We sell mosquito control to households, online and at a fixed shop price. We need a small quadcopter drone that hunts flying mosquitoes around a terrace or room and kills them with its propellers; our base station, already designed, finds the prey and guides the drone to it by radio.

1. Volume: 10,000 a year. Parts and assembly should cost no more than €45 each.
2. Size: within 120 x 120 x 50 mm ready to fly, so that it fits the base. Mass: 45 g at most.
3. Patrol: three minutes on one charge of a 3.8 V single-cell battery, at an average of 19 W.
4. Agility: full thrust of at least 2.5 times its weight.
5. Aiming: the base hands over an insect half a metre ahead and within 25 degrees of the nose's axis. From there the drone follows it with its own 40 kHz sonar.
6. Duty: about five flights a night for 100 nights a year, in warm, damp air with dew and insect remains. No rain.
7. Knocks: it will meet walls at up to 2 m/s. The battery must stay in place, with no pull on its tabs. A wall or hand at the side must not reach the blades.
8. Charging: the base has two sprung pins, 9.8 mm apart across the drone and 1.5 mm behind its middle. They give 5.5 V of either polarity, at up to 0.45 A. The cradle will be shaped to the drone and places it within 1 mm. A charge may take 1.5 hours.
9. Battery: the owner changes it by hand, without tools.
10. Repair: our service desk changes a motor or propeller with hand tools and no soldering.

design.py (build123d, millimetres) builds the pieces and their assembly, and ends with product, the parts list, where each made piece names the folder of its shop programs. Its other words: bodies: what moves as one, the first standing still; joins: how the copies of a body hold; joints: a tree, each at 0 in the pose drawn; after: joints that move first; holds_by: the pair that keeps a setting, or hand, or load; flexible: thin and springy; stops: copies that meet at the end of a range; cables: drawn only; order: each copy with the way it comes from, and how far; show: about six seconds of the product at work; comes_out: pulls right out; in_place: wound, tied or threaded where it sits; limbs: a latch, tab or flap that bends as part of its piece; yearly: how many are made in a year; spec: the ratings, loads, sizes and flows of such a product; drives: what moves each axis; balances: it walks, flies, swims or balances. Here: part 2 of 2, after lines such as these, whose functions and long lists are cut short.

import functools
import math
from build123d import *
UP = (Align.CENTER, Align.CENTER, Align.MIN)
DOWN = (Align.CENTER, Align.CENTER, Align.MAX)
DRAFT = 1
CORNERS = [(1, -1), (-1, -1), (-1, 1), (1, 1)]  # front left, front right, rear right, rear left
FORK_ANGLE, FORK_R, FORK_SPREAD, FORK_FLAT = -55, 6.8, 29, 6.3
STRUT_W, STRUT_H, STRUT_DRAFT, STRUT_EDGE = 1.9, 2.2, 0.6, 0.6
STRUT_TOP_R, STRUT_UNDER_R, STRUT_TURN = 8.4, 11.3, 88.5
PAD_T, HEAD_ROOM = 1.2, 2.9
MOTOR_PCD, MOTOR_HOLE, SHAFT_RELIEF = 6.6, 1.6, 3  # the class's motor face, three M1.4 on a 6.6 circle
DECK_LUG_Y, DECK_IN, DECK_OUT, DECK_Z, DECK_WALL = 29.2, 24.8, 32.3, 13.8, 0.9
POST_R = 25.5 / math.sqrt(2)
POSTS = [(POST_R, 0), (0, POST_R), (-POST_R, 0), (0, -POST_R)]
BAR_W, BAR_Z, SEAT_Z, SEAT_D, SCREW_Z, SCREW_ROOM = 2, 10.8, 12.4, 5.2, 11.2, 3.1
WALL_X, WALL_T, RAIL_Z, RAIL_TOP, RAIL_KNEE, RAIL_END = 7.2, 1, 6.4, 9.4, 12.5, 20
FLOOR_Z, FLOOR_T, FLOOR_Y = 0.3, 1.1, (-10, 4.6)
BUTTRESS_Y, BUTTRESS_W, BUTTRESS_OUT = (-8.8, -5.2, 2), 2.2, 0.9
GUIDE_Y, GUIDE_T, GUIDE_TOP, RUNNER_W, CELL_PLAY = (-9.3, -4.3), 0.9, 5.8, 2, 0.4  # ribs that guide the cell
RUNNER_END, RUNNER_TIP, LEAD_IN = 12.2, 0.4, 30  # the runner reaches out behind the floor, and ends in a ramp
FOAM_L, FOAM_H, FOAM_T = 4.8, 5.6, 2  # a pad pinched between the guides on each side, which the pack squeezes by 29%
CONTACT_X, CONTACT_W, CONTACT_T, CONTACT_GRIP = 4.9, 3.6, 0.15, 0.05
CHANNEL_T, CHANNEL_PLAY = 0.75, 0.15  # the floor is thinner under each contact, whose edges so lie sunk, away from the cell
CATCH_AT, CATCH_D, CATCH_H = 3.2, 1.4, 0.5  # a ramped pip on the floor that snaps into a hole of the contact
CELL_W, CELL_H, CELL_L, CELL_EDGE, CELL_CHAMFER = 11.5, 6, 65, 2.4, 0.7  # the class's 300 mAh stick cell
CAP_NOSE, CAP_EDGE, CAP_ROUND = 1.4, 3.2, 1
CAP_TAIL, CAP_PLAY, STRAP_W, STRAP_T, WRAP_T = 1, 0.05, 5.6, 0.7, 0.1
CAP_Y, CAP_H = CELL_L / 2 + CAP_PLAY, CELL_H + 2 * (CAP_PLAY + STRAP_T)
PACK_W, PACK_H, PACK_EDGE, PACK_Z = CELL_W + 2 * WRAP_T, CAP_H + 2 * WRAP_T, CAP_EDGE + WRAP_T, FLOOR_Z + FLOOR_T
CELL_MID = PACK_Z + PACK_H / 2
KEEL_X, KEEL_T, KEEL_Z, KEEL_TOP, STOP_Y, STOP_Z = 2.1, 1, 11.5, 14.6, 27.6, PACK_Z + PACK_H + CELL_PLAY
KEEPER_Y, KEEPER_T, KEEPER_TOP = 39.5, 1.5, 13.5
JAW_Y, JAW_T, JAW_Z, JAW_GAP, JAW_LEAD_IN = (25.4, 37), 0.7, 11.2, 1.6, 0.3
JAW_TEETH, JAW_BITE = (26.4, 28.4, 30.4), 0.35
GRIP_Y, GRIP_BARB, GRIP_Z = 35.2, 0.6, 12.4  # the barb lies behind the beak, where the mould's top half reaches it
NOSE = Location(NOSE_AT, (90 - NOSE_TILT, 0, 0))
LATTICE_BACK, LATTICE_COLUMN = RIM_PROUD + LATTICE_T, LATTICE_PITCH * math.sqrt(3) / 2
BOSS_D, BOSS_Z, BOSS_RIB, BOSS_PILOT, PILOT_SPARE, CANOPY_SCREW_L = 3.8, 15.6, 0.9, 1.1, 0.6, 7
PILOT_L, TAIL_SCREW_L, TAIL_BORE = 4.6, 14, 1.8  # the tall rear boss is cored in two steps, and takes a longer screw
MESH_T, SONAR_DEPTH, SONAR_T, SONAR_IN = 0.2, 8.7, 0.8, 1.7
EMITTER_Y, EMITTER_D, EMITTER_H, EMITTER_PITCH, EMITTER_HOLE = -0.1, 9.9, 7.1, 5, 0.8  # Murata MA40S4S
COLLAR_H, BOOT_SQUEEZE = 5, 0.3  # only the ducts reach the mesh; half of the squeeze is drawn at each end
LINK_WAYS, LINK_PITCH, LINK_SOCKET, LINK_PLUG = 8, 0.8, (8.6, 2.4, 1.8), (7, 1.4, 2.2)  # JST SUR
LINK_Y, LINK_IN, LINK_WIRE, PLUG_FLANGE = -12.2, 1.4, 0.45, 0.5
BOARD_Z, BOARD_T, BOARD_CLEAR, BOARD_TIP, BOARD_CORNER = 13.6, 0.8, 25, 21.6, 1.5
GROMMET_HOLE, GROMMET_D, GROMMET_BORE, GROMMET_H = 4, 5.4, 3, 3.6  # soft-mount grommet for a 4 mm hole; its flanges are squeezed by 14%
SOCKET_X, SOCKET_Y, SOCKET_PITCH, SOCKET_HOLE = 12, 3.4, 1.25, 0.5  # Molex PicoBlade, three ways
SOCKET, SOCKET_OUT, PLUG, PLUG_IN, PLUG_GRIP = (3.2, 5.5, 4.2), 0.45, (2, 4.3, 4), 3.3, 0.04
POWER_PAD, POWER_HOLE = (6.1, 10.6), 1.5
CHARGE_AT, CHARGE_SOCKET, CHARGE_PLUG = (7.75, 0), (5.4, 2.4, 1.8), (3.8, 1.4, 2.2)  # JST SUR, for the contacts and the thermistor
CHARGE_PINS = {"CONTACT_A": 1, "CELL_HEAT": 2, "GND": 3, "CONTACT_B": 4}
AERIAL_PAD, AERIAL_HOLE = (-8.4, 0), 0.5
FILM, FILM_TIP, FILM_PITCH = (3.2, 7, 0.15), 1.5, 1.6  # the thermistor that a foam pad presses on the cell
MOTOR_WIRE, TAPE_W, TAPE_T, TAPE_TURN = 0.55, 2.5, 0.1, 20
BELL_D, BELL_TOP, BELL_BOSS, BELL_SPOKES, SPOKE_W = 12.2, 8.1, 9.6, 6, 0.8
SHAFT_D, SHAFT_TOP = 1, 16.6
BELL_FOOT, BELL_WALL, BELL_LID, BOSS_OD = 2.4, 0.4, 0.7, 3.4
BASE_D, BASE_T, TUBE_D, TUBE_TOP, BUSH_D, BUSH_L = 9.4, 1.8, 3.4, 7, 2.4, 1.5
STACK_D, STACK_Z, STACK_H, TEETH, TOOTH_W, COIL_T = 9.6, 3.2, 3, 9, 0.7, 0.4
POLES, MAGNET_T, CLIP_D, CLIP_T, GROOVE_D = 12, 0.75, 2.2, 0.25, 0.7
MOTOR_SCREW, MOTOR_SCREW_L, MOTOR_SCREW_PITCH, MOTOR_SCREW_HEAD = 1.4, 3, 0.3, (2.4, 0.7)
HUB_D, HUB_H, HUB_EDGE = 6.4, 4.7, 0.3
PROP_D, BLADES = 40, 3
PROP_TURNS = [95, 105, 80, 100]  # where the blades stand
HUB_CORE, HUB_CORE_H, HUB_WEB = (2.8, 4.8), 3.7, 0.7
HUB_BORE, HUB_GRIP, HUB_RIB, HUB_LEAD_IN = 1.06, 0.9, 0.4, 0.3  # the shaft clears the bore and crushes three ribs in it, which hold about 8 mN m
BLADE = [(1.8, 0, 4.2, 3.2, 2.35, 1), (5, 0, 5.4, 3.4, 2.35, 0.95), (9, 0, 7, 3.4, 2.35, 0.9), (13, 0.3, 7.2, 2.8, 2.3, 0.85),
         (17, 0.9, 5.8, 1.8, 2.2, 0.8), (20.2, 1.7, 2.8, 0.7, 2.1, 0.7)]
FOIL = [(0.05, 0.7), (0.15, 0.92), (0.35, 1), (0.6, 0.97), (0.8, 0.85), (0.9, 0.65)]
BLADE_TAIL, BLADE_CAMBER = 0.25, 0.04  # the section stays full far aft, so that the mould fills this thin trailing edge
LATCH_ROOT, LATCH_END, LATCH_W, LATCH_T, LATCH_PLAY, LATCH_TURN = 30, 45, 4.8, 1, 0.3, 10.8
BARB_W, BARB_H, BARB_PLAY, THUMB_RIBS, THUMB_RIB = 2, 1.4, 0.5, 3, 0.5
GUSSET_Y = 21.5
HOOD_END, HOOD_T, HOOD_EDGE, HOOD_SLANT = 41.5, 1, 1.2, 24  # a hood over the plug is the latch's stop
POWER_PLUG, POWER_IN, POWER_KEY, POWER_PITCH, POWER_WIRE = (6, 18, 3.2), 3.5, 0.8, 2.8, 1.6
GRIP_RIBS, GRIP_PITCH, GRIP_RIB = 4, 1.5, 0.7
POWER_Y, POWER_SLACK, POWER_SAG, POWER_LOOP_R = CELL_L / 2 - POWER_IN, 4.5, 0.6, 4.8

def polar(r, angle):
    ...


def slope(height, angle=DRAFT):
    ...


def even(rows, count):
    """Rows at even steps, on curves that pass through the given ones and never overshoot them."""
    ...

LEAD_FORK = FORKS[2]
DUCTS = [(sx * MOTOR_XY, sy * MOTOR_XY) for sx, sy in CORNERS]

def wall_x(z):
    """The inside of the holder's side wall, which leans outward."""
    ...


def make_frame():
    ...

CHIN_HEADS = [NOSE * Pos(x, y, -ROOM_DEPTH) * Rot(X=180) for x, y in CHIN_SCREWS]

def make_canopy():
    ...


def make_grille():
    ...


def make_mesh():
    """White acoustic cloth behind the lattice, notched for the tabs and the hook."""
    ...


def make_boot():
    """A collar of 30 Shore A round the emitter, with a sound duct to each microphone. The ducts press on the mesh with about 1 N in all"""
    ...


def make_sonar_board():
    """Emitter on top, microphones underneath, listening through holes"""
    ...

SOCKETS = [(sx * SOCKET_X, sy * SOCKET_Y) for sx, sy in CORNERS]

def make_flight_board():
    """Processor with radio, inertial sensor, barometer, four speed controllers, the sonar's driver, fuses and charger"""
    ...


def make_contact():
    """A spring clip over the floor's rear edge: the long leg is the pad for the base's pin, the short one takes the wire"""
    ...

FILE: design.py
def make_foam():
    """Two of these keep the cell from rattling, and one presses the thermistor on it"""
    with BuildPart() as part:
        with BuildSketch():
            RectangleRounded(FOAM_L, FOAM_H, 0.5)
        extrude(amount=FOAM_T)
    return part.part


LATCH_Z = KEEL_Z - LATCH_PLAY - CELL_MID  # the top of the latch's arm, above the cap's middle
MOUTH_W, MOUTH_H = POWER_PLUG[0] + LATCH_PLAY, POWER_PLUG[2] + LATCH_PLAY


def plug_window(end):
    """The opening for the plug in the cap's tail, which widens rearward under the hood."""
    with BuildPart() as part:
        with BuildSketch(Plane.XZ.offset(1 - CAP_Y)):
            Rectangle(MOUTH_W, MOUTH_H)
        extrude(amount=CAP_Y - 1 - end, taper=-STRUT_DRAFT)
    return part.part


def hood():
    """A roof on two slanted cheeks behind the cap's tail. The latch's arm lands on its end once the barb is free; the plug comes and goes from below"""
    start = CAP_Y + CAP_TAIL / 2
    with BuildPart() as part:
        with BuildSketch(Plane.XZ.offset(-start)):
            RectangleRounded(MOUTH_W + 2 * HOOD_T, MOUTH_H + 2 * HOOD_T, HOOD_EDGE)
        extrude(amount=start - HOOD_END)
        split(bisect_by=Plane((0, CAP_Y + CAP_TAIL, -MOUTH_H / 2), z_dir=(0, -slope(1, HOOD_SLANT), 1)))
        for side in (1, -1):
            split(bisect_by=Plane((0, HOOD_END, 0), z_dir=(side * slope(1, STRUT_DRAFT), 1, 0)), keep=Keep.BOTTOM)
    return part.part


@functools.cache
def make_cell_cap():
    """A closed loop round the cell, which is laid in from the side. In a head-on knock the pouch bears on the nose, and the straps take up to 70 N,
    at 18 MPa, to the block that meets the frame's stops. The barb lies 1.1 deep before the keeper until a thumb presses the arm down on the hood"""
    window, stop, catch = plug_window(LATCH_END), hood(), KEEPER_Y - BARB_PLAY
    under, foot = LATCH_Z - LATCH_T, (CAP_H - STRAP_T) / 2
    with BuildPart() as part:
        with BuildSketch(Plane.XZ.offset(CAP_Y + CAP_NOSE)):
            RectangleRounded(CELL_W, CAP_H, CAP_EDGE)
        extrude(amount=-CAP_NOSE - 2 * CAP_Y - CAP_TAIL)
        for side in (1, -1):
            split(bisect_by=Plane((0, CAP_Y + CAP_TAIL, 0), z_dir=(side * slope(1, STRUT_DRAFT), 1, 0)), keep=Keep.BOTTOM)
        fillet(part.faces().sort_by(Axis.Y)[0].edges(), CAP_ROUND)
        for side in (1, -1):
            split(bisect_by=Plane((0, -CAP_Y - CAP_NOSE + 0.02, 0), z_dir=(side * slope(1, STRUT_DRAFT), -1, 0)), keep=Keep.BOTTOM)
        with BuildSketch(Plane.YZ):
            RectangleRounded(2 * CAP_Y, CELL_H + 2 * CAP_PLAY, CELL_CHAMFER / 2)
        extrude(amount=CELL_W, both=True, taper=-STRUT_DRAFT, mode=Mode.SUBTRACT)
        with BuildSketch():
            with GridLocations(STRAP_W + CELL_W, 0, 2, 1):
                RectangleRounded(CELL_W, 2 * CAP_Y, CELL_CHAMFER)
        extrude(amount=CAP_H, both=True, mode=Mode.SUBTRACT)
        with BuildSketch(Plane.YZ) as arm:
            Polygon((STOP_Y, foot), (LATCH_ROOT, foot), (LATCH_ROOT, under), (LATCH_END, under), (LATCH_END, LATCH_Z), (STOP_Y + LATCH_PLAY, LATCH_Z), (STOP_Y, LATCH_Z - LATCH_PLAY), align=None)
            fillet([v for v in arm.vertices() if abs(v.X - LATCH_ROOT) + abs(v.Y - under) < 1e-4], LATCH_T / 2)
            with Locations(*[(LATCH_END - (2 * k + 1) * THUMB_RIB, LATCH_Z) for k in range(THUMB_RIBS)]):
                Circle(THUMB_RIB * 0.6)
        extrude(amount=LATCH_W / 2, both=True)
        # The barb, and a gusset that braces the block and runs between the keels
        with BuildSketch(Plane.YZ):
            crest = catch - THUMB_RIB
            Polygon((crest - slope(BARB_H, 90 - LEAD_IN), LATCH_Z), (catch, LATCH_Z), (catch, LATCH_Z + BARB_H), (crest, LATCH_Z + BARB_H), align=None)
            Polygon((GUSSET_Y, CAP_H / 2), (STOP_Y, CAP_H / 2), (STOP_Y, LATCH_Z - LATCH_PLAY), align=None)
        extrude(amount=BARB_W / 2, both=True)
        add(stop)
        add(window, mode=Mode.SUBTRACT)
    return part.part


# ---------------------------------------------------------------- propellers

def camber(row, hand, share, lift=0.0):
    """The point of a blade's camber line at a share of its chord from the leading edge, lifted."""
    r, sweep, width, rise, height, _ = row
    t = 2 * share - 1
    return Vector(r, hand * (sweep + t * width / 2), height - t * rise / 2 + BLADE_CAMBER * width * (1 - t * t) + lift)


def blade_section(row, hand):
    """An aerofoil: a round nose, and back and face that run out to a thin trailing edge."""
    top, under = ([camber(row, hand, share, side * full * row[-1] / 2) for share, full in FOIL] + [camber(row, hand, 1, side * BLADE_TAIL / 2)] for side in (1, -1))
    nose = Edge.make_spline([under[0], camber(row, hand, 0), top[0]], parameters=[0, 1, 2])
    back, face = (Edge.make_spline(points, parameters=[share for share, _ in FOIL] + [1]) for points in (top, under))
    return Face(Wire([nose, back, Edge.make_line(top[-1], under[-1]), face]))


@functools.cache
def propeller(hand):
    """Three blades on a cored hub. hand 1 turns clockwise, seen from above."""
    with BuildPart() as blade:
        loft([blade_section(row, hand) for row in even(BLADE, 9)])
        Cylinder(PROP_D / 2, HUB_H, align=UP, mode=Mode.INTERSECT)
    with BuildPart() as part:
        Cylinder(HUB_D / 2, HUB_H, align=UP)
        fillet(part.edges().sort_by(Axis.Z)[-1], HUB_EDGE)
        with PolarLocations(0, BLADES):
            add(blade.part)
        add(hub_core(), mode=Mode.SUBTRACT)
    return part.part


def hub_core():
    """The shaft's bore with its crush ribs and lead-in, and three pockets that keep the hub's walls even"""
    inner, outer = (d / 2 for d in HUB_CORE)
    with BuildPart() as part:
        with BuildSketch():
            Circle(outer)
            Circle(inner, mode=Mode.SUBTRACT)
            with PolarLocations(outer / 2, BLADES):
                Rectangle(outer + 1, HUB_WEB, mode=Mode.SUBTRACT)
        extrude(amount=HUB_CORE_H, taper=DRAFT)
        with BuildSketch():
            Circle(HUB_BORE / 2)
            with PolarLocations((HUB_GRIP + HUB_RIB) / 2, BLADES):
                Circle(HUB_RIB / 2, mode=Mode.SUBTRACT)
        extrude(amount=HUB_H)
        Cone(HUB_BORE / 2 + HUB_LEAD_IN, HUB_BORE / 2 - HUB_LEAD_IN, 2 * HUB_LEAD_IN, align=UP)
    return part.part


def make_propeller_cw():
    return propeller(1)


def make_propeller_ccw():
    return propeller(-1)


# ---------------------------------------------------------------- bought parts

MOTOR_HOLES = [polar(MOTOR_PCD / 2, a) for a in (60, 180, 300)]
YOKE_R, SHOE_T = TUBE_D / 2 + 0.6, 0.35
TAPPING = (2.7, 1.16), (0.3, 1.12)  # head and point of the thread-forming screws


def make_motor_base():
    with BuildPart() as part:
        with BuildSketch():
            Circle(BASE_D / 2)
            with PolarLocations(BASE_D / 2 + 0.6, 3):
                Circle(2.2, mode=Mode.SUBTRACT)
            with Locations(*MOTOR_HOLES):
                Circle(MOTOR_SCREW / 2, mode=Mode.SUBTRACT)
        extrude(amount=BASE_T)
        Cylinder(TUBE_D / 2, TUBE_TOP, align=UP)
        Cylinder(BUSH_D / 2, TUBE_TOP, align=UP, mode=Mode.SUBTRACT)
    return part.part


def make_motor_bush():
    with BuildPart() as part:
        Cylinder(BUSH_D / 2, BUSH_L, align=UP)
        Hole(SHAFT_D / 2 + 0.015)
    return part.part


def make_motor_stator():
    with BuildPart() as part:
        with BuildSketch(Plane.XY.offset(STACK_Z)):
            Circle(STACK_D / 2)
            Circle(STACK_D / 2 - SHOE_T, mode=Mode.SUBTRACT)
            with PolarLocations(STACK_D / 2, TEETH, 180 / TEETH):
                Rectangle(2, 0.7, mode=Mode.SUBTRACT)
            with PolarLocations(0, TEETH):
                Rectangle(STACK_D / 2 - SHOE_T / 2, TOOTH_W, align=(Align.MIN, Align.CENTER))
            Circle(YOKE_R)
            Circle(TUBE_D / 2, mode=Mode.SUBTRACT)
        extrude(amount=STACK_H)
    return part.part


def make_motor_winding():
    """Nine coils, and the ring of wire that links them."""
    turn = (STACK_D / 2 - SHOE_T - YOKE_R - 0.45) / 7
    with BuildPart() as coil:
        for k in range(7):
            thick = COIL_T + 0.05 * k - 0.2 * (k % 2)
            with BuildSketch(Plane.YZ.offset(YOKE_R + 0.2 + k * turn)):
                with Locations((0, STACK_Z + STACK_H / 2)):
                    SlotOverall(STACK_H + TOOTH_W + 2 * thick - 0.4, TOOTH_W + 2 * thick, rotation=90)
                    Rectangle(TOOTH_W, STACK_H, mode=Mode.SUBTRACT)
            extrude(amount=turn)
    with BuildPart() as part:
        with PolarLocations(0, TEETH):
            add(coil.part)
        with BuildSketch(Plane.XY.offset(STACK_Z - 0.9)):
            Circle(YOKE_R + 0.9)
            Circle(YOKE_R + 0.1, mode=Mode.SUBTRACT)
        extrude(amount=0.7)
    return part.part


def make_motor_bell():
    with BuildPart() as part:
        with Locations((0, 0, BELL_FOOT)):
            Cylinder(BELL_D / 2, BELL_TOP - BELL_FOOT, align=UP)
        chamfer(part.edges().sort_by(Axis.Z)[-1], 0.25)
        Cylinder(BELL_D / 2 - BELL_WALL, BELL_TOP - BELL_LID, align=UP, mode=Mode.SUBTRACT)
        with BuildSketch(Plane.XY.offset(BELL_TOP)) as windows:
            Circle(BELL_D / 2 - 2 * BELL_WALL)
            Circle(BOSS_OD / 2 + 0.5, mode=Mode.SUBTRACT)
            with PolarLocations(BELL_D / 4, BELL_SPOKES):
                Rectangle(BELL_D / 2, SPOKE_W, mode=Mode.SUBTRACT)
            fillet(windows.vertices(), 0.5)
        extrude(amount=-BELL_LID, mode=Mode.SUBTRACT)
        with Locations((0, 0, TUBE_TOP + 0.05)):
            Cylinder(BOSS_OD / 2, BELL_BOSS - TUBE_TOP - 0.05, align=UP)
        Cylinder(SHAFT_D / 2, BELL_BOSS, align=UP, mode=Mode.SUBTRACT)
    return part.part


def make_motor_magnet():
    with BuildPart() as part:
        with BuildSketch(Plane.XZ):
            with Locations((BELL_D / 2 - BELL_WALL, STACK_Z + STACK_H / 2)):
                Rectangle(MAGNET_T, STACK_H + 0.4, align=(Align.MAX, Align.CENTER))
        revolve(axis=Axis.Z, revolution_arc=0.85 * 360 / POLES)
    return part.part


def make_motor_shaft():
    with BuildPart() as part:
        with Locations((0, 0, SHAFT_TOP)):
            Cylinder(SHAFT_D / 2, SHAFT_TOP + 3 * CLIP_T, align=DOWN)
        chamfer(part.edges().sort_by(Axis.Z)[-1], 0.15)
        with BuildSketch(Plane.XY.offset(-0.05)):
            Circle(SHAFT_D)
            Circle(GROOVE_D / 2, mode=Mode.SUBTRACT)
        extrude(amount=-CLIP_T, mode=Mode.SUBTRACT)
    return part.part


def make_motor_clip():
    with BuildPart() as part:
        with BuildSketch(Plane.XY.offset(-0.05)):
            Circle(CLIP_D / 2)
            Circle(GROOVE_D / 2, mode=Mode.SUBTRACT)
            Rectangle(CLIP_D, 0.8 * GROOVE_D, align=(Align.MIN, Align.CENTER), mode=Mode.SUBTRACT)
        extrude(amount=-CLIP_T)
    return part.part


def screw(d, length, head, point):
    """A cross-recessed pan head screw, head up."""
    with BuildPart() as part:
        Cylinder(head[0] / 2, head[1], align=UP)
        fillet(part.edges().sort_by(Axis.Z)[-1], head[1] / 2)
        with BuildSketch(Plane.XZ):
            Polygon((0, 0), (0, -length), (point[0] / 2, -length), (d / 2, point[1] - length), (d / 2, 0), align=None)
        revolve(axis=Axis.Z)
        with BuildSketch(Plane.XY.offset(head[1])):
            Rectangle(d, d / 4)
            Rectangle(d / 4, d)
        extrude(amount=-0.7 * head[1], mode=Mode.SUBTRACT)
    return part.part


def make_motor_screw():
    return screw(MOTOR_SCREW, MOTOR_SCREW_L, MOTOR_SCREW_HEAD, (1.1, 0.15))


def make_canopy_screw():
    return screw(1.4, CANOPY_SCREW_L, *TAPPING)


def make_tail_screw():
    return screw(1.4, TAIL_SCREW_L, *TAPPING)


def make_grommet():
    with BuildPart() as part:
        Cylinder(GROMMET_D / 2, GROMMET_H, align=UP)
        chamfer(part.edges().filter_by(GeomType.CIRCLE), 0.5)
        with BuildSketch(Plane.XY.offset((GROMMET_H - BOARD_T) / 2)):
            Circle(GROMMET_D)
            Circle(GROMMET_HOLE / 2, mode=Mode.SUBTRACT)
        extrude(amount=BOARD_T, mode=Mode.SUBTRACT)
        Cylinder(GROMMET_BORE / 2, GROMMET_H, align=UP, mode=Mode.SUBTRACT)
    return part.part


def plug_section(size):
    """A plug's outline, with the key that lets it in one way round."""
    with BuildSketch() as sketch:
        Rectangle(size[0], size[1])
        with Locations((size[0] / 2 - 0.5, size[1] / 2)):
            Rectangle(0.6, 0.5)
    return sketch.sketch


def socket(size, plug_size, depth):
    """A keyed socket."""
    mouth = plug_section([size - PLUG_GRIP for size in plug_size])
    with BuildPart() as part:
        Box(*size, align=UP)
        extrude(mouth.moved(Pos(Z=size[2])), amount=-depth, mode=Mode.SUBTRACT)
    return part.part


def plug(size, flange=0.0):
    """A keyed plug, with a flange at its top to push and pull it by."""
    section = plug_section(size)
    with BuildPart() as part:
        extrude(section, amount=size[2])
        if flange:
            with Locations((0, 0, size[2])):
                Box(size[0] + 2 * flange, size[1] + flange, flange, align=DOWN)
    return part.part


def make_motor_socket():
    body = socket(SOCKET, PLUG, PLUG_IN)
    with BuildPart() as part:
        add(body)
        with Locations((SOCKET_OUT, 0)), GridLocations(0, SOCKET_PITCH, 1, 3):
            Cylinder(SOCKET_HOLE / 2 - 0.05, BOARD_T + 0.6, align=DOWN)
    return part.part


def make_emitter():
    with BuildPart() as part:
        Cylinder(EMITTER_D / 2, EMITTER_H, align=UP)
        chamfer(part.edges().sort_by(Axis.Z)[-1], 0.4)
        with BuildSketch(Plane.XY.offset(EMITTER_H)):
            Circle(EMITTER_D / 2 - 1)
            Circle(1.2, mode=Mode.SUBTRACT)
            with PolarLocations(0, 2, angular_range=180):
                Rectangle(EMITTER_D, 0.6, mode=Mode.SUBTRACT)
        extrude(amount=-1, mode=Mode.SUBTRACT)
        with GridLocations(0, EMITTER_PITCH, 1, 2):
            Cylinder(EMITTER_HOLE / 2 - 0.08, SONAR_T + 0.6, align=DOWN)
    return part.part


def make_thermistor():
    """A strip of film whose smooth back lies on the cell."""
    with BuildPart() as part:
        with BuildSketch():
            with Locations((0, -FILM_TIP)):
                RectangleRounded(FILM[0], FILM[1], 0.5, align=(Align.CENTER, Align.MIN))
        extrude(amount=FILM[2])
    return part.part


def make_tape():
    """A turn of tape round a strut and the three wires that lie on it."""
    with BuildPart() as part:
        with BuildSketch():
            RectangleRounded(STRUT_H + MOTOR_WIRE + 0.1 + 2 * TAPE_T, STRUT_W + 2 * TAPE_T, MOTOR_WIRE / 2 + TAPE_T)
            RectangleRounded(STRUT_H + MOTOR_WIRE + 0.1, STRUT_W, MOTOR_WIRE / 2, mode=Mode.SUBTRACT)
        extrude(amount=TAPE_W / 2, both=True)
    return part.part


def power_plug(less=0.0):
    with BuildPart() as part:
        Box(POWER_PLUG[0] - less, POWER_PLUG[1], POWER_PLUG[2] - less, align=(Align.CENTER, Align.MIN, Align.CENTER))
        chamfer(part.edges().filter_by(Axis.Y).group_by(Axis.Z)[0], POWER_KEY)
    return part.part


def make_cell():
    """The pouch, with the protection circuit and the keyed socket in its rear end."""
    mouth = power_plug(PLUG_GRIP)
    with BuildPart() as part:
        with BuildSketch(Plane.XZ):
            RectangleRounded(CELL_W, CELL_H, CELL_EDGE)
        extrude(amount=CELL_L / 2, both=True)
        chamfer(part.faces().sort_by(Axis.Y)[0].edges(), CELL_CHAMFER)
        chamfer(part.faces().sort_by(Axis.Y)[-1].edges(), CELL_CHAMFER / 2)
        with Locations((0, POWER_Y)):
            add(mouth, mode=Mode.SUBTRACT)
    return part.part


def make_cell_wrap():
    """A sleeve that is shrunk over cell and straps, from the cap's nose to its gusset."""
    start = CAP_Y + CAP_NOSE - CAP_ROUND
    with BuildPart() as part:
        with BuildSketch(Plane.XZ.offset(start)):
            RectangleRounded(PACK_W, PACK_H, PACK_EDGE)
            RectangleRounded(CELL_W, CAP_H, CAP_EDGE, mode=Mode.SUBTRACT)
        extrude(amount=-start - GUSSET_Y + 0.5)
    return part.part


def make_power_plug():
    body = power_plug()
    with BuildPart() as part:
        add(body)
        with Locations(*[(0, POWER_PLUG[1] - GRIP_RIB / 2 - k * GRIP_PITCH) for k in range(GRIP_RIBS)]):
            Box(POWER_PLUG[0] + GRIP_RIB, GRIP_RIB, POWER_PLUG[2])
    return part.part


# ---------------------------------------------------------------- assembly

LEAD_TURNS = [math.degrees(math.atan2(-sy * polar(1, LEAD_FORK).Y, sx * polar(1, LEAD_FORK).X)) for sx, sy in CORNERS]
MOTORS = [Location((x, y, STRUT_H), turn) for (x, y), turn in zip(DUCTS, LEAD_TURNS)]
PROPS = [Location((x, y, STRUT_H + BELL_BOSS), turn) for (x, y), turn in zip(DUCTS, PROP_TURNS)]
FLIP = Rot(Y=180)
SONAR = NOSE * Pos(Z=-SONAR_DEPTH - SONAR_T)
LINKS = [Pos(0, LINK_Y, BOARD_Z + BOARD_T), SONAR * Pos(0, EMITTER_Y) * Rot(X=180)]  # way 1 lies toward +x at both ends
MOTOR_SOCKETS = [Location((x, y, BOARD_Z), 180 * (x < 0)) * Pos(SOCKET_OUT, 0) * FLIP for x, y in SOCKETS]
CHARGE_LINK = Pos(*CHARGE_AT, BOARD_Z + BOARD_T)  # way 1 lies toward +x
PACK = Pos(Z=CELL_MID)
FILM_AT = Plane((PACK_W / 2, sum(GUIDE_Y) / 2, CELL_MID), (0, 1, 0), (1, 0, 0)).location
FOAM_Z = FLOOR_Z + FLOOR_T + FOAM_H / 2
FOAMS = [Plane((side * wall_x(FOAM_Z), sum(GUIDE_Y) / 2, FOAM_Z), (0, 1, 0), (-side, 0, slope(1))).location for side in (1, -1)]
LEAD_STRUTS = [motor * Pos(FORK_R, 0, -STRUT_H) * Rot(Z=sx * sy * FORK_SPREAD) * Pos(FORK_FLAT, 0) for motor, (sx, sy) in zip(MOTORS, CORNERS)]
TAPE = Pos(Z=STRUT_UNDER_R) * Rot(Y=90 - TAPE_TURN) * Pos(STRUT_UNDER_R - (STRUT_H + MOTOR_WIRE + 0.1) / 2, 0)

if __name__ == "__main__":
    base, bush, stator, winding = make_motor_base(), make_motor_bush(), make_motor_stator(), make_motor_winding()
    bell, magnet, shaft, clip = make_motor_bell(), make_motor_magnet(), make_motor_shaft(), make_motor_clip()
    motor_screw, canopy_screw, grommet, contact = make_motor_screw(), make_canopy_screw(), make_grommet(), make_contact()
    foam, tape = make_foam(), make_tape()
    motor_socket, motor_plug = make_motor_socket(), plug(PLUG)
    link_socket, link_plug = socket(LINK_SOCKET, LINK_PLUG, LINK_IN), plug(LINK_PLUG, PLUG_FLANGE)
    assembly = Compound(children=[
        Location() * make_frame(),  # Frame-1
        Location() * make_canopy(),  # Canopy-1
        NOSE * make_grille(),  # Grille-1
        NOSE * Pos(Z=-LATTICE_BACK - MESH_T) * make_mesh(),  # Acoustic mesh-1
        SONAR * Pos(Z=SONAR_T - BOOT_SQUEEZE / 2) * make_boot(),  # Acoustic boot-1
        SONAR * make_sonar_board(),  # Sonar board-1
        SONAR * Pos(0, EMITTER_Y, SONAR_T) * make_emitter(),  # Emitter-1
        *[place * link_socket for place in LINKS],  # Sonar socket
        *[place * Pos(Z=LINK_SOCKET[2] - LINK_IN) * link_plug for place in LINKS],  # Sonar plug
        Pos(Z=BOARD_Z) * make_flight_board(),  # Flight board-1
        CHARGE_LINK * socket(CHARGE_SOCKET, CHARGE_PLUG, LINK_IN),  # Charge socket-1
        CHARGE_LINK * Pos(Z=CHARGE_SOCKET[2] - LINK_IN) * plug(CHARGE_PLUG, PLUG_FLANGE),  # Charge plug-1
        FILM_AT * make_thermistor(),  # Thermistor-1
        *[Pos(x, y, BOARD_Z + (BOARD_T - GROMMET_H) / 2) * grommet for x, y in POSTS],  # Grommet
        *[Pos(x, y, SCREW_Z) * FLIP * canopy_screw for x, y in POSTS if y <= 0],  # Canopy screw
        Pos(0, POST_R, SCREW_Z) * FLIP * make_tail_screw(),  # Tail screw-1
        *[place * canopy_screw for place in CHIN_HEADS],  # Nose screw
        *[place * motor_socket for place in MOTOR_SOCKETS],  # Motor socket
        *[place * Pos(Z=SOCKET[2] - PLUG_IN) * motor_plug for place in MOTOR_SOCKETS],  # Motor plug
        *[place * base for place in MOTORS],  # Motor base
        *[place * Pos(Z=z) * bush for place in MOTORS for z in (0, TUBE_TOP - BUSH_L)],  # Motor bush
        *[place * stator for place in MOTORS],  # Motor stator
        *[place * winding for place in MOTORS],  # Motor winding
        *[place * bell for place in MOTORS],  # Motor bell
        *[place * Rot(Z=360 * k / POLES) * magnet for place in MOTORS for k in range(POLES)],  # Motor magnet
        *[place * shaft for place in MOTORS],  # Motor shaft
        *[place * clip for place in MOTORS],  # Motor clip
        *[place * Pos(hole.X, hole.Y, -PAD_T) * FLIP * motor_screw for place in MOTORS for hole in MOTOR_HOLES],  # Motor screw
        *[place * TAPE * tape for place in LEAD_STRUTS],  # Wire tape
        *[place * make_propeller_cw() for place in PROPS[::2]],  # Propeller CW
        *[place * make_propeller_ccw() for place in PROPS[1::2]],  # Propeller CCW
        *[Location((side * CONTACT_X, FLOOR_Y[1], FLOOR_Z + CHANNEL_T / 2), 90) * contact for side in (1, -1)],  # Charging contact
        *[place * foam for place in FOAMS],  # Foam pad
        PACK * make_cell(),  # Cell-1
        PACK * make_cell_cap(),  # Cell cap-1
        PACK * make_cell_wrap(),  # Cell wrap-1
        Pos(0, POWER_Y, CELL_MID) * make_power_plug(),  # Cell plug-1
    ])


# ---------------------------------------------------------------- product

ROTORS = ["front left rotor", "front right rotor", "rear right rotor", "rear left rotor"]
PROP_COPIES = ["Propeller CW-1", "Propeller CCW-1", "Propeller CW-2", "Propeller CCW-2"]
MOTOR = "brushless outrunner motor, 12.2 mm bell, 1 mm shaft, 19000 rpm/V, 3.8 V 4 A, nine slots, twelve poles"
CELL = f"protected lithium polymer cell 1S 3.8 V (4.35 V full) 300 mAh 75C, {CELL_L} x {CELL_W} x {CELL_H}, with a keyed A30 socket and a protection circuit that opens at 2.4 V and 30 A"
CHARCOAL, ALONG_NOSE = "#3b3b3a plastic", tuple(Plane(NOSE).z_dir)
ABOVE, BELOW, BEHIND_NOSE = (0, 0, 1), (0, 0, -1), tuple(-Plane(NOSE).z_dir)


def copies(name, count, first=0):
    return [f"{name}-{first + k + 1}" for k in range(count)]


def fixed_parts(n):
    return [f"Motor {part}-{n + 1}" for part in ("base", "stator", "winding")] + copies("Motor bush", 2, 2 * n)


def turning_parts(n):
    return [f"Motor {part}-{n + 1}" for part in ("bell", "shaft", "clip")] + copies("Motor magnet", POLES, POLES * n)


def wire(d, finish, *stations):
    """A wire on the frame, through (point, direction) stations."""
    return {"d": d, "finish": finish, "through": [["frame", tuple(Vector(p)), tuple(Vector(way).normalized())] for p, way in stations]}

def motor_wire(n, k):
    """One of three phase wires: along the inner strut under its tape, beside the holder's rail and up into its plug."""
    sx, sy = CORNERS[n]
    across, lie = k * (MOTOR_WIRE + 0.05), MOTOR_WIRE / 2
    x, y, z = SOCKET_X + SOCKET_OUT, k * SOCKET_PITCH - SOCKET_Y, BOARD_Z - SOCKET[2] + PLUG_IN - PLUG[2]
    on_strut = [MOTORS[0] * Pos(BASE_D / 2 - 1.4, across, 1.2), LEAD_STRUTS[0] * Pos(1.5 - FORK_FLAT, across, STRUT_H + lie),
                *[LEAD_STRUTS[0] * Pos(Z=STRUT_H + STRUT_TOP_R) * Rot(Y=-turn) * Pos(0, across, lie - STRUT_TOP_R) for turn in (0, 1.4 * TAPE_TURN)]]
    rail, low = WALL_X + WALL_T + BUTTRESS_OUT + 1.1 - across, z - 1.9
    stations = [(place.position, Plane(place).x_dir) for place in on_strut]
    stations += [((rail - 0.3, 1.5 - RAIL_END, low), (0, 1, 0.1)), ((rail, FLOOR_Y[0], low), (0, 1, 0)), ((x - 1.2, y - 1.5, low), (0.8, 1, 0)), ((x, y, z), ABOVE)]
    return wire(MOTOR_WIRE, "black rubber", *[[(sx * v.X, -sy * v.Y, v.Z) for v in map(Vector, station)] for station in stations])


def power_wire(side):
    """AWG 22 in silicone: back from the cell's plug and up in a loop, forward over the barb and between the teeth of keel and jaw, up through the opening
    before the rear deck, and past the rear boss down into the flight board. 35 lie free behind the barb, so the plug can be drawn 9 at a bend
    of three diameters, where 4.5 free it. The loop then unrolls, and the lead is bent up over the deck, clear of the latch and the pack's way."""
    x, y, z, r = KEEL_X + (KEEL_T + JAW_GAP) / 2, POWER_Y + POWER_PLUG[1], GRIP_Z + POWER_WIRE / 2, POWER_LOOP_R
    turn, low = y + POWER_SLACK, CELL_MID - POWER_SAG
    stations = [((POWER_PITCH / 2, y, CELL_MID), (0, 1, 0)), ((x - 0.8, turn, low), (0.35, 1, 0)), ((x + 1.4, turn + r, low + r), (0.3, 0, 1)),
                ((x + 2.2, turn, low + 2 * r), (0, -1, 0)), ((x + 0.8, KEEPER_Y + 3, z + 0.2), (-0.2, -1, -0.1)), ((x, JAW_Y[1], z), (0, -1, 0)),
                ((x, DECK_OUT, z - 0.3), (0, -1, 0)), ((x, JAW_TEETH[0], z - 0.5), (0, -1, 0)), ((x, DECK_IN - 2.3, DECK_Z + 0.7), (0, -1, 1)), ((x + 0.3, POST_R, 17.4), (0.1, -1, 0.35)),
                ((x + 1.5, POWER_PAD[1] + 3.6, 18.2), (0.35, -1, 0)), ((*POWER_PAD, BOARD_Z + BOARD_T), BELOW)]
    return wire(POWER_WIRE, "red rubber" if side > 0 else "black rubber", *[[(side * v[0], *v[1:]) for v in station] for station in stations])


def charge_wire(way, *start):
    """One core of the charge lead: from under the flight board it goes round the board's edge, with slack, and down into its plug."""
    k = (len(CHARGE_PINS) + 1) / 2 - way
    x, top = CHARGE_AT[0] + k * LINK_PITCH, BOARD_Z + BOARD_T + CHARGE_SOCKET[2] - LINK_IN + CHARGE_PLUG[2]
    edge = Vector(*DUCTS[0], BOARD_Z + BOARD_T / 2) + polar(BOARD_CLEAR - 1.3, 135 - 1.3 * k)
    return wire(LINK_WIRE, "black rubber", *start, (edge + Vector(-1, 1, -2.2), (1, -1, 0.2)), (edge, ABOVE), (edge + Vector(-1.1, 1.1, 1.8), (-1, 1.2, 0.1)),
                ((x, CHARGE_AT[1] - 1.9, top + 1.7), (0, 1, 0.1)), ((x, CHARGE_AT[1], top), BELOW))


def contact_wire(side):
    """From a contact's short leg up the holder's wall, and forward between cell and board; the right one crosses to the left."""
    x, y, z = side * (WALL_X - LINK_WIRE), FLOOR_Y[1] - CATCH_AT / 2, BAR_Z + 0.4
    start = [((x, y, FLOOR_Z + CHANNEL_T + CONTACT_T), ABOVE), ((x, y, RAIL_TOP), ABOVE), ((x, y - 2, z), (0, -1, 0))]
    return charge_wire(CHARGE_PINS["CONTACT_A" if side > 0 else "CONTACT_B"], *start, ((side * CONTACT_X * (1.5 if side > 0 else -0.5), GUIDE_Y[1] - 3 * (side < 0), z + 0.4), (1 - side, -1, 0)))


def film_wire(net, side):
    return charge_wire(CHARGE_PINS[net], ((FILM_AT * Pos(side * FILM_PITCH / 2, FILM[1] - FILM_TIP)).position, ABOVE))


def sonar_wire(k):
    """One core of the sonar lead, a ribbon 58 long that lies in one fold under the roof. It lets the canopy lie beside the frame, clear of the socket."""
    x, out = (k - (LINK_WAYS - 1) / 2) * LINK_PITCH, LINK_SOCKET[2] - LINK_IN + LINK_PLUG[2]
    low, high = ((place * Pos(Z=out)).position + Vector(x, 0, 0) for place in LINKS)
    return wire(LINK_WIRE, "white rubber", (high, BEHIND_NOSE), ((x, 10.5, 25.4), (0, 1, -0.1)), ((x, 14, 22.4), BELOW), ((x, 10.5, 19.6), (0, -1, 0)), (low + Vector(0, 2.5, 2.5), (0, -1, 0)), (low, BELOW))


# The aerial is of solid wire, formed to stand by itself, clear of the ribbon and the shell.
AERIAL = wire(0.5, "grey rubber", ((*AERIAL_PAD, BOARD_Z + BOARD_T), ABOVE), ((-5.5, 0, 22), (0.2, 0.1, 1)), ((-4.4, 5.5, 27), (0.1, 1, 0)), ((-3.8, 16, 23.2), (0, 1, -0.35)))

product = {
    "name": "Mosquito-hunting ducted micro quadcopter",
    "yearly": 10000,
    "pieces": {
        "Frame": {"folder": "frame", "material": "PP", "finish": CHARCOAL},
        "Canopy": {"folder": "canopy", "material": "PC-ABS", "finish": CHARCOAL},
        "Grille": {"folder": "grille", "material": "PA6", "finish": CHARCOAL},
        "Acoustic mesh": {"folder": "acoustic_mesh", "material": "fabric", "finish": "white fabric"},
        "Acoustic boot": {"folder": "acoustic_boot", "material": "silicone", "finish": "white rubber"},
        "Sonar board": {"folder": "sonar_board", "material": "FR4", "finish": "black"},
        "Flight board": {"folder": "flight_board", "material": "FR4", "finish": "black"},
        "Propeller CW": {"folder": "propeller_cw", "material": "PA6", "finish": "#f4f1ef plastic"},
        "Propeller CCW": {"folder": "propeller_ccw", "material": "PA6", "finish": "#f4f1ef plastic"},
        "Charging contact": {"folder": "charging_contact", "material": "phosphor bronze", "finish": "gold", "flexible": True},
        "Foam pad": {"folder": "foam_pad", "material": "foam", "finish": "black foam"},
        "Cell cap": {"folder": "cell_cap", "material": "PA6", "finish": "#d9d9d7 plastic"},
        "Motor base": {"bought": MOTOR, "material": "aluminium", "finish": "aluminium", "grams": 0.35,
                       "threads": [{"male": False, "d": MOTOR_SCREW, "pitch": MOTOR_SCREW_PITCH, "from": (h.X, h.Y, 0), "to": (h.X, h.Y, BASE_T)} for h in MOTOR_HOLES]},
        "Motor bush": {"bought": MOTOR, "material": "bronze", "finish": "bronze", "grams": 0.04},
        "Motor stator": {"bought": MOTOR, "material": "steel", "finish": "blackened steel", "grams": 0.68},
        "Motor winding": {"bought": MOTOR, "material": "copper", "finish": "copper", "grams": 0.55},
        "Motor bell": {"bought": MOTOR, "material": "steel", "finish": "chrome", "grams": 0.7},
        "Motor magnet": {"bought": MOTOR, "material": "neodymium", "finish": "nickel", "grams": 0.045},
        "Motor shaft": {"bought": MOTOR, "material": "stainless steel", "finish": "stainless steel", "grams": 0.1},
        "Motor clip": {"bought": MOTOR, "material": "steel", "finish": "blackened steel", "grams": 0.005},
        "Motor screw": {"bought": "pan head screw M1.4x3, cross recess, JCIS 10-70, with locking patch", "material": "steel", "finish": "blackened steel", "grams": 0.05,
                        "threads": [{"male": True, "d": MOTOR_SCREW, "pitch": MOTOR_SCREW_PITCH, "from": (0, 0, 0), "to": (0, 0, -MOTOR_SCREW_L)}]},
        "Canopy screw": {"bought": f"TAPPING 1.4x{CANOPY_SCREW_L}", "finish": "blackened steel"},
        "Tail screw": {"bought": f"TAPPING 1.4x{TAIL_SCREW_L}", "finish": "blackened steel"},
        "Nose screw": {"bought": f"TAPPING 1.4x{CANOPY_SCREW_L}", "finish": "blackened steel"},
        "Grommet": {"bought": "silicone soft-mount grommet for a 4 mm hole", "material": "silicone", "finish": "black rubber", "grams": 0.05},
        "Motor socket": {"bought": "Molex PicoBlade 53047-0310 socket, 3 ways, 1.25 mm", "material": "PA6", "finish": "white plastic", "grams": 0.09},
        "Motor plug": {"bought": "Molex PicoBlade 51021-0300 plug, 3 ways, 1.25 mm", "material": "PA6", "finish": "white plastic", "grams": 0.05},
        "Sonar socket": {"bought": "JST SUR BM08B-SURS socket, 8 ways, 0.8 mm", "material": "PA6", "finish": "white plastic", "grams": 0.06},
        "Sonar plug": {"bought": "JST 08SUR-32S plug, 8 ways, 0.8 mm", "material": "PA6", "finish": "white plastic", "grams": 0.04},
        "Charge socket": {"bought": "JST SUR BM04B-SURS socket, 4 ways, 0.8 mm, 0.5 A", "material": "PA6", "finish": "white plastic", "grams": 0.04},
        "Charge plug": {"bought": "JST 04SUR-32S plug, 4 ways, 0.8 mm, 0.5 A", "material": "PA6", "finish": "white plastic", "grams": 0.02},
        "Emitter": {"bought": "ultrasonic transducer Murata MA40S4S, 40 kHz, 20 V", "material": "PBT", "finish": "black plastic", "grams": 0.7},
        "Thermistor": {"bought": "NTC film thermistor 10k, B 3435, self-adhesive, on leads", "material": "polyimide", "finish": "black plastic", "grams": 0.02},
        "Wire tape": {"bought": "self-adhesive acetate cloth tape, 2.5 x 0.1", "material": "fabric", "finish": "#3b3b3a fabric", "grams": 0.005},
        "Cell": {"bought": CELL, "material": "lithium polymer", "finish": "#d9d9d7 plastic", "grams": 8.2},
        "Cell wrap": {"bought": "polyester heat-shrink sleeve, 23 flat, 0.1 thick", "material": "PET", "finish": "#d9d9d7 plastic", "grams": 0.25},
        "Cell plug": {"bought": "A30 battery plug with moulded grip, keyed, 2 poles, 15 A, 30 A burst", "material": "PA6", "finish": "white plastic", "grams": 0.55},
    },
    "bodies": {"frame": ["Frame-1"], **{name: turning_parts(n) + [PROP_COPIES[n]] for n, name in enumerate(ROTORS)}, "cell": ["Cell-1", "Cell cap-1", "Cell wrap-1", "Cell plug-1"]},
    "joins": [
        ["Acoustic mesh-1", "Grille-1", "glue"], ["Thermistor-1", "Foam pad-1", "glue"], ["Grille-1", "Canopy-1", "snap"],
        ["Cell cap-1", "Cell-1", "glue"],
        # The wrap slides on loose and is shrunk tight with warm air
        ["Cell wrap-1", "Cell cap-1", "press"],
        ["Emitter-1", "Sonar board-1", "solder"], ["Sonar socket-2", "Sonar board-1", "solder"],
        *[[copy, "Flight board-1", "solder"] for copy in copies("Motor socket", 4) + ["Sonar socket-1", "Charge socket-1"]],
        *[[copy, f"Motor shaft-{n + 1}", "press"] for n, copy in enumerate(PROP_COPIES)],
        *[[copy, "Frame-1", "snap"] for copy in copies("Charging contact", 2)],
        # Plugs hold by their contacts and friction locks, and pull out by hand
        *[[f"Sonar plug-{n}", f"Sonar socket-{n}", "press"] for n in (1, 2)],
        *[[f"Motor plug-{n}", f"Motor socket-{n}", "press"] for n in (1, 2, 3, 4)],
        ["Charge plug-1", "Charge socket-1", "press"], ["Cell plug-1", "Cell-1", "press"],
        # The tape is wound round strut and wires and sticks to itself
        *[[copy, "Frame-1", "tie"] for copy in copies("Wire tape", 4)],
        # The pads stand on the holder's floor, pinched between the guides and squeezed against the walls by the cell
        *[[copy, "Frame-1", "rests"] for copy in copies("Foam pad", 2)],
    ],
    "joints": [
        # Each axis points the way that makes a positive turn lift.
        *[{"name": name, "type": "hinge", "on": "frame", "moves": name, "at": (*DUCTS[n], STRUT_H + TUBE_TOP / 2), "axis": ABOVE if n % 2 else BELOW} for n, name in enumerate(ROTORS)],
        # The cell goes in until its cap meets the stops and the latch clicks; there the aircraft balances. Its plug is pulled first and stays on the lead
        {"name": "cell", "type": "slide", "on": "frame", "moves": "cell", "at": (0, 0, CELL_MID), "axis": (0, 1, 0), "range": [0, CAP_Y + CAP_NOSE + KEEPER_Y + KEEPER_T],
         "comes_out": True, "holds_by": ["Cell cap-1", "Frame-1"], "after": {"latch": LATCH_TURN}},
    ],
    "limbs": [{"name": "latch", "of": "Cell cap-1", "at": (0, LATCH_ROOT, CELL_MID + LATCH_Z - LATCH_T / 2), "axis": (-1, 0, 0), "range": [0, LATCH_TURN],
               "box": [(-LATCH_W, LATCH_ROOT, LATCH_Z - 1.5 * LATCH_T), (LATCH_W, LATCH_END + 1, LATCH_Z + 2 * BARB_H)]}],
    "stops": [{"joint": "cell", "at": 0, "between": ["Cell cap-1", "Frame-1"]}],
    # A motor gives 0.9 mN m for good at 2 A and 1.8 at 4 A; its controller allows 50,000 rpm.
    # The blades take 0.6 mN m at 20,000 rpm in hover, and 1.8 at 35,000, where the four lift 120 g.
    "drives": [{"joint": name, "by": [f"Motor stator-{n + 1}", f"Motor bell-{n + 1}"], "rated": 0.0009, "peak": 0.0018, "speed": 300000} for n, name in enumerate(ROTORS)],
    "balances": True,
    # Supply: the cell, 3.8 V, by its plug and two power wires; 3 A in hover, 5 on patrol, 16 at the peak. Unplugging it isolates everything.
    # Its protection circuit opens at overcharge, 2.4 V or 30 A. The processor eases the throttle at 3.0 V, so it never opens in flight.
    # VBAT: behind a 20 A fuse. Each motor has a sensorless speed controller and three half bridges on it, 4 A, and three wires to its socket.
    # The controllers sleep while their throttle lines are still. The motor plugs are those of the class, 1 A nominal and about 2 A with so few
    # ways on AWG 28: a pin carries 1.2 A in hover, 1.6 on patrol, and 3.3 for a second or two in a strike.
    # LOGIC_IN: a power path, from the base when docked, and else from the cell by a 1.5 A fuse. A voltage detector runs the converters whenever
    # it stands over 3.1 V, so a charged cell or the base starts the aircraft, also after a dip or reset. The processor holds them on through
    # the sag of full throttle, and lets go once it has landed, so a flat cell is switched off. The motors beep before each start.
    # +9V6: a step-up converter from LOGIC_IN, 0.2 A, for the emitter's bridge and for +3V3.
    # +3V3: a step-down converter, 0.5 A, for processor, radio, inertial sensor, barometer and microphones.
    # Sonar: the eight-core lead carries +3V3, the microphones' clock and two data lines, and 19 V from peak to peak for the emitter.
    # It follows a mosquito over about the last half metre. The base, a separate unit, finds the prey at up to 8 m and guides the aircraft by radio.
    # Charging: the base's cradle centres the aircraft by its curved struts. 5.5 V of either polarity, 0.45 A, come by the two contacts, the four-core
    # charge lead and a bridge rectifier to the charger. It gives the cell 0.3 A to 4.35 V, while the thermistor on that lead reads 0 to 45 C.
    # There is no brake, encoder or stop button: the processor disarms on command, crash, stall and docking, sinks by its barometer and lands
    # if the link is lost, and flies home when the cell runs low.
    "cables": [*[motor_wire(n, k) for n in range(4) for k in (-1, 0, 1)], *[f(side) for f in (power_wire, contact_wire) for side in (1, -1)],
               film_wire("CELL_HEAT", 1), film_wire("GND", -1), *[sonar_wire(k) for k in range(LINK_WAYS)], AERIAL],
    "order": [
        {"put": ["Frame-1"]},
        # Each motor comes with its three wires and its plug, which goes into its socket later
        *[{"put": fixed_parts(n) + turning_parts(n), "from": ABOVE, "travel": 25} for n in range(4)],
        {"put": copies("Motor screw", 12), "from": BELOW, "travel": 8},
        {"put": copies("Wire tape", 4), "in_place": "wound"},
        # Contacts, thermistor and charge plug come as one wired lead, whose plug waits beside the holder
        {"put": copies("Charging contact", 2), "from": (0, 1, 0), "travel": 40},
        {"group": "sensing pad", "steps": [{"put": ["Foam pad-1"]}, {"put": ["Thermistor-1"], "from": (-1, 0, 0), "travel": 5}]},
        {"put": ["@sensing pad"], "from": ABOVE, "travel": 25},
        {"put": ["Foam pad-2"], "from": ABOVE, "travel": 25},
        {"group": "flight board", "steps": [
            {"put": ["Flight board-1"]},
            {"put": copies("Motor socket", 4), "from": BELOW, "travel": 8},
            {"put": ["Sonar socket-1", "Charge socket-1"], "from": ABOVE, "travel": 8},
            {"put": copies("Grommet", 4), "from": ABOVE, "travel": 8}]},
        # The board comes with aerial and power lead; the lead's plug drops through the opening before the rear deck first,
        # and its wires are then pressed up past the barbs into the jaws
        {"put": ["@flight board"], "from": ABOVE, "travel": 20},
        {"put": copies("Motor plug", 4), "from": BELOW, "travel": 16},
        {"put": ["Charge plug-1"], "from": ABOVE, "travel": 10},
        # Both sonar plugs are on one ribbon: this one goes in while the finished canopy lies beside the frame
        {"put": ["Sonar plug-1"], "from": ABOVE, "travel": 10},
        {"group": "sonar", "steps": [
            {"put": ["Sonar board-1"]},
            {"put": ["Sonar socket-2"], "from": BEHIND_NOSE, "travel": 8},
            {"put": ["Emitter-1"], "from": ALONG_NOSE, "travel": 8},
            {"put": ["Acoustic boot-1"], "from": ALONG_NOSE, "travel": 12},
            {"put": ["Sonar plug-2"], "from": BEHIND_NOSE, "travel": 8}]},
        {"group": "nose", "steps": [{"put": ["Grille-1"]}, {"put": ["Acoustic mesh-1"], "from": BEHIND_NOSE, "travel": 15}]},
        {"group": "canopy", "steps": [
            {"put": ["Canopy-1"]},
            {"put": ["@sonar"], "from": ALONG_NOSE, "travel": 20},
            {"put": ["@nose"], "from": ALONG_NOSE, "travel": 15},
            {"put": copies("Nose screw", 2), "from": BEHIND_NOSE, "travel": 20}]},
        {"put": ["@canopy"], "from": ABOVE, "travel": 15},
        {"put": copies("Canopy screw", 3) + ["Tail screw-1"], "from": BELOW, "travel": 20},
        # Each shaft is supported from below, through its pad, while the propeller is pressed on.
        *[{"put": [copy], "path": [(0, 0, 8), (sx * 20, sy * 20, 20)]} for copy, (sx, sy) in zip(PROP_COPIES, CORNERS)],
        {"group": "pack", "steps": [{"put": ["Cell-1"]}, {"put": ["Cell cap-1"], "from": (1, 0, 0), "travel": 15}, {"put": ["Cell wrap-1"], "from": (0, -1, 0), "travel": 60}]},
        {"put": ["@pack"], "from": (0, 1, 0), "travel": 90},
        # The lead, which stood bent up while the pack went in, is curled down and round until its plug comes up behind the socket.
        {"put": ["Cell plug-1"], "path": [(0, 6, 0), (0, 6, -8)]},
    ],
    "show": [{"move": dict(zip(ROTORS, turns)), "seconds": seconds, "steady": True} for turns, seconds in (
        ((360, 360, 360, 360), 1), ((1440, 1440, 1440, 1440), 1.2), ((2340, 2340, 2880, 2880), 1.3), ((3780, 3240, 4320, 3780), 1.3), ((5040, 4320, 5400, 5040), 1.2))],
    "spec": {"grams": 40, "size": [104, 104, 42], "volts": 3.8, "watts": 19, "run_hours": 0.05},
}
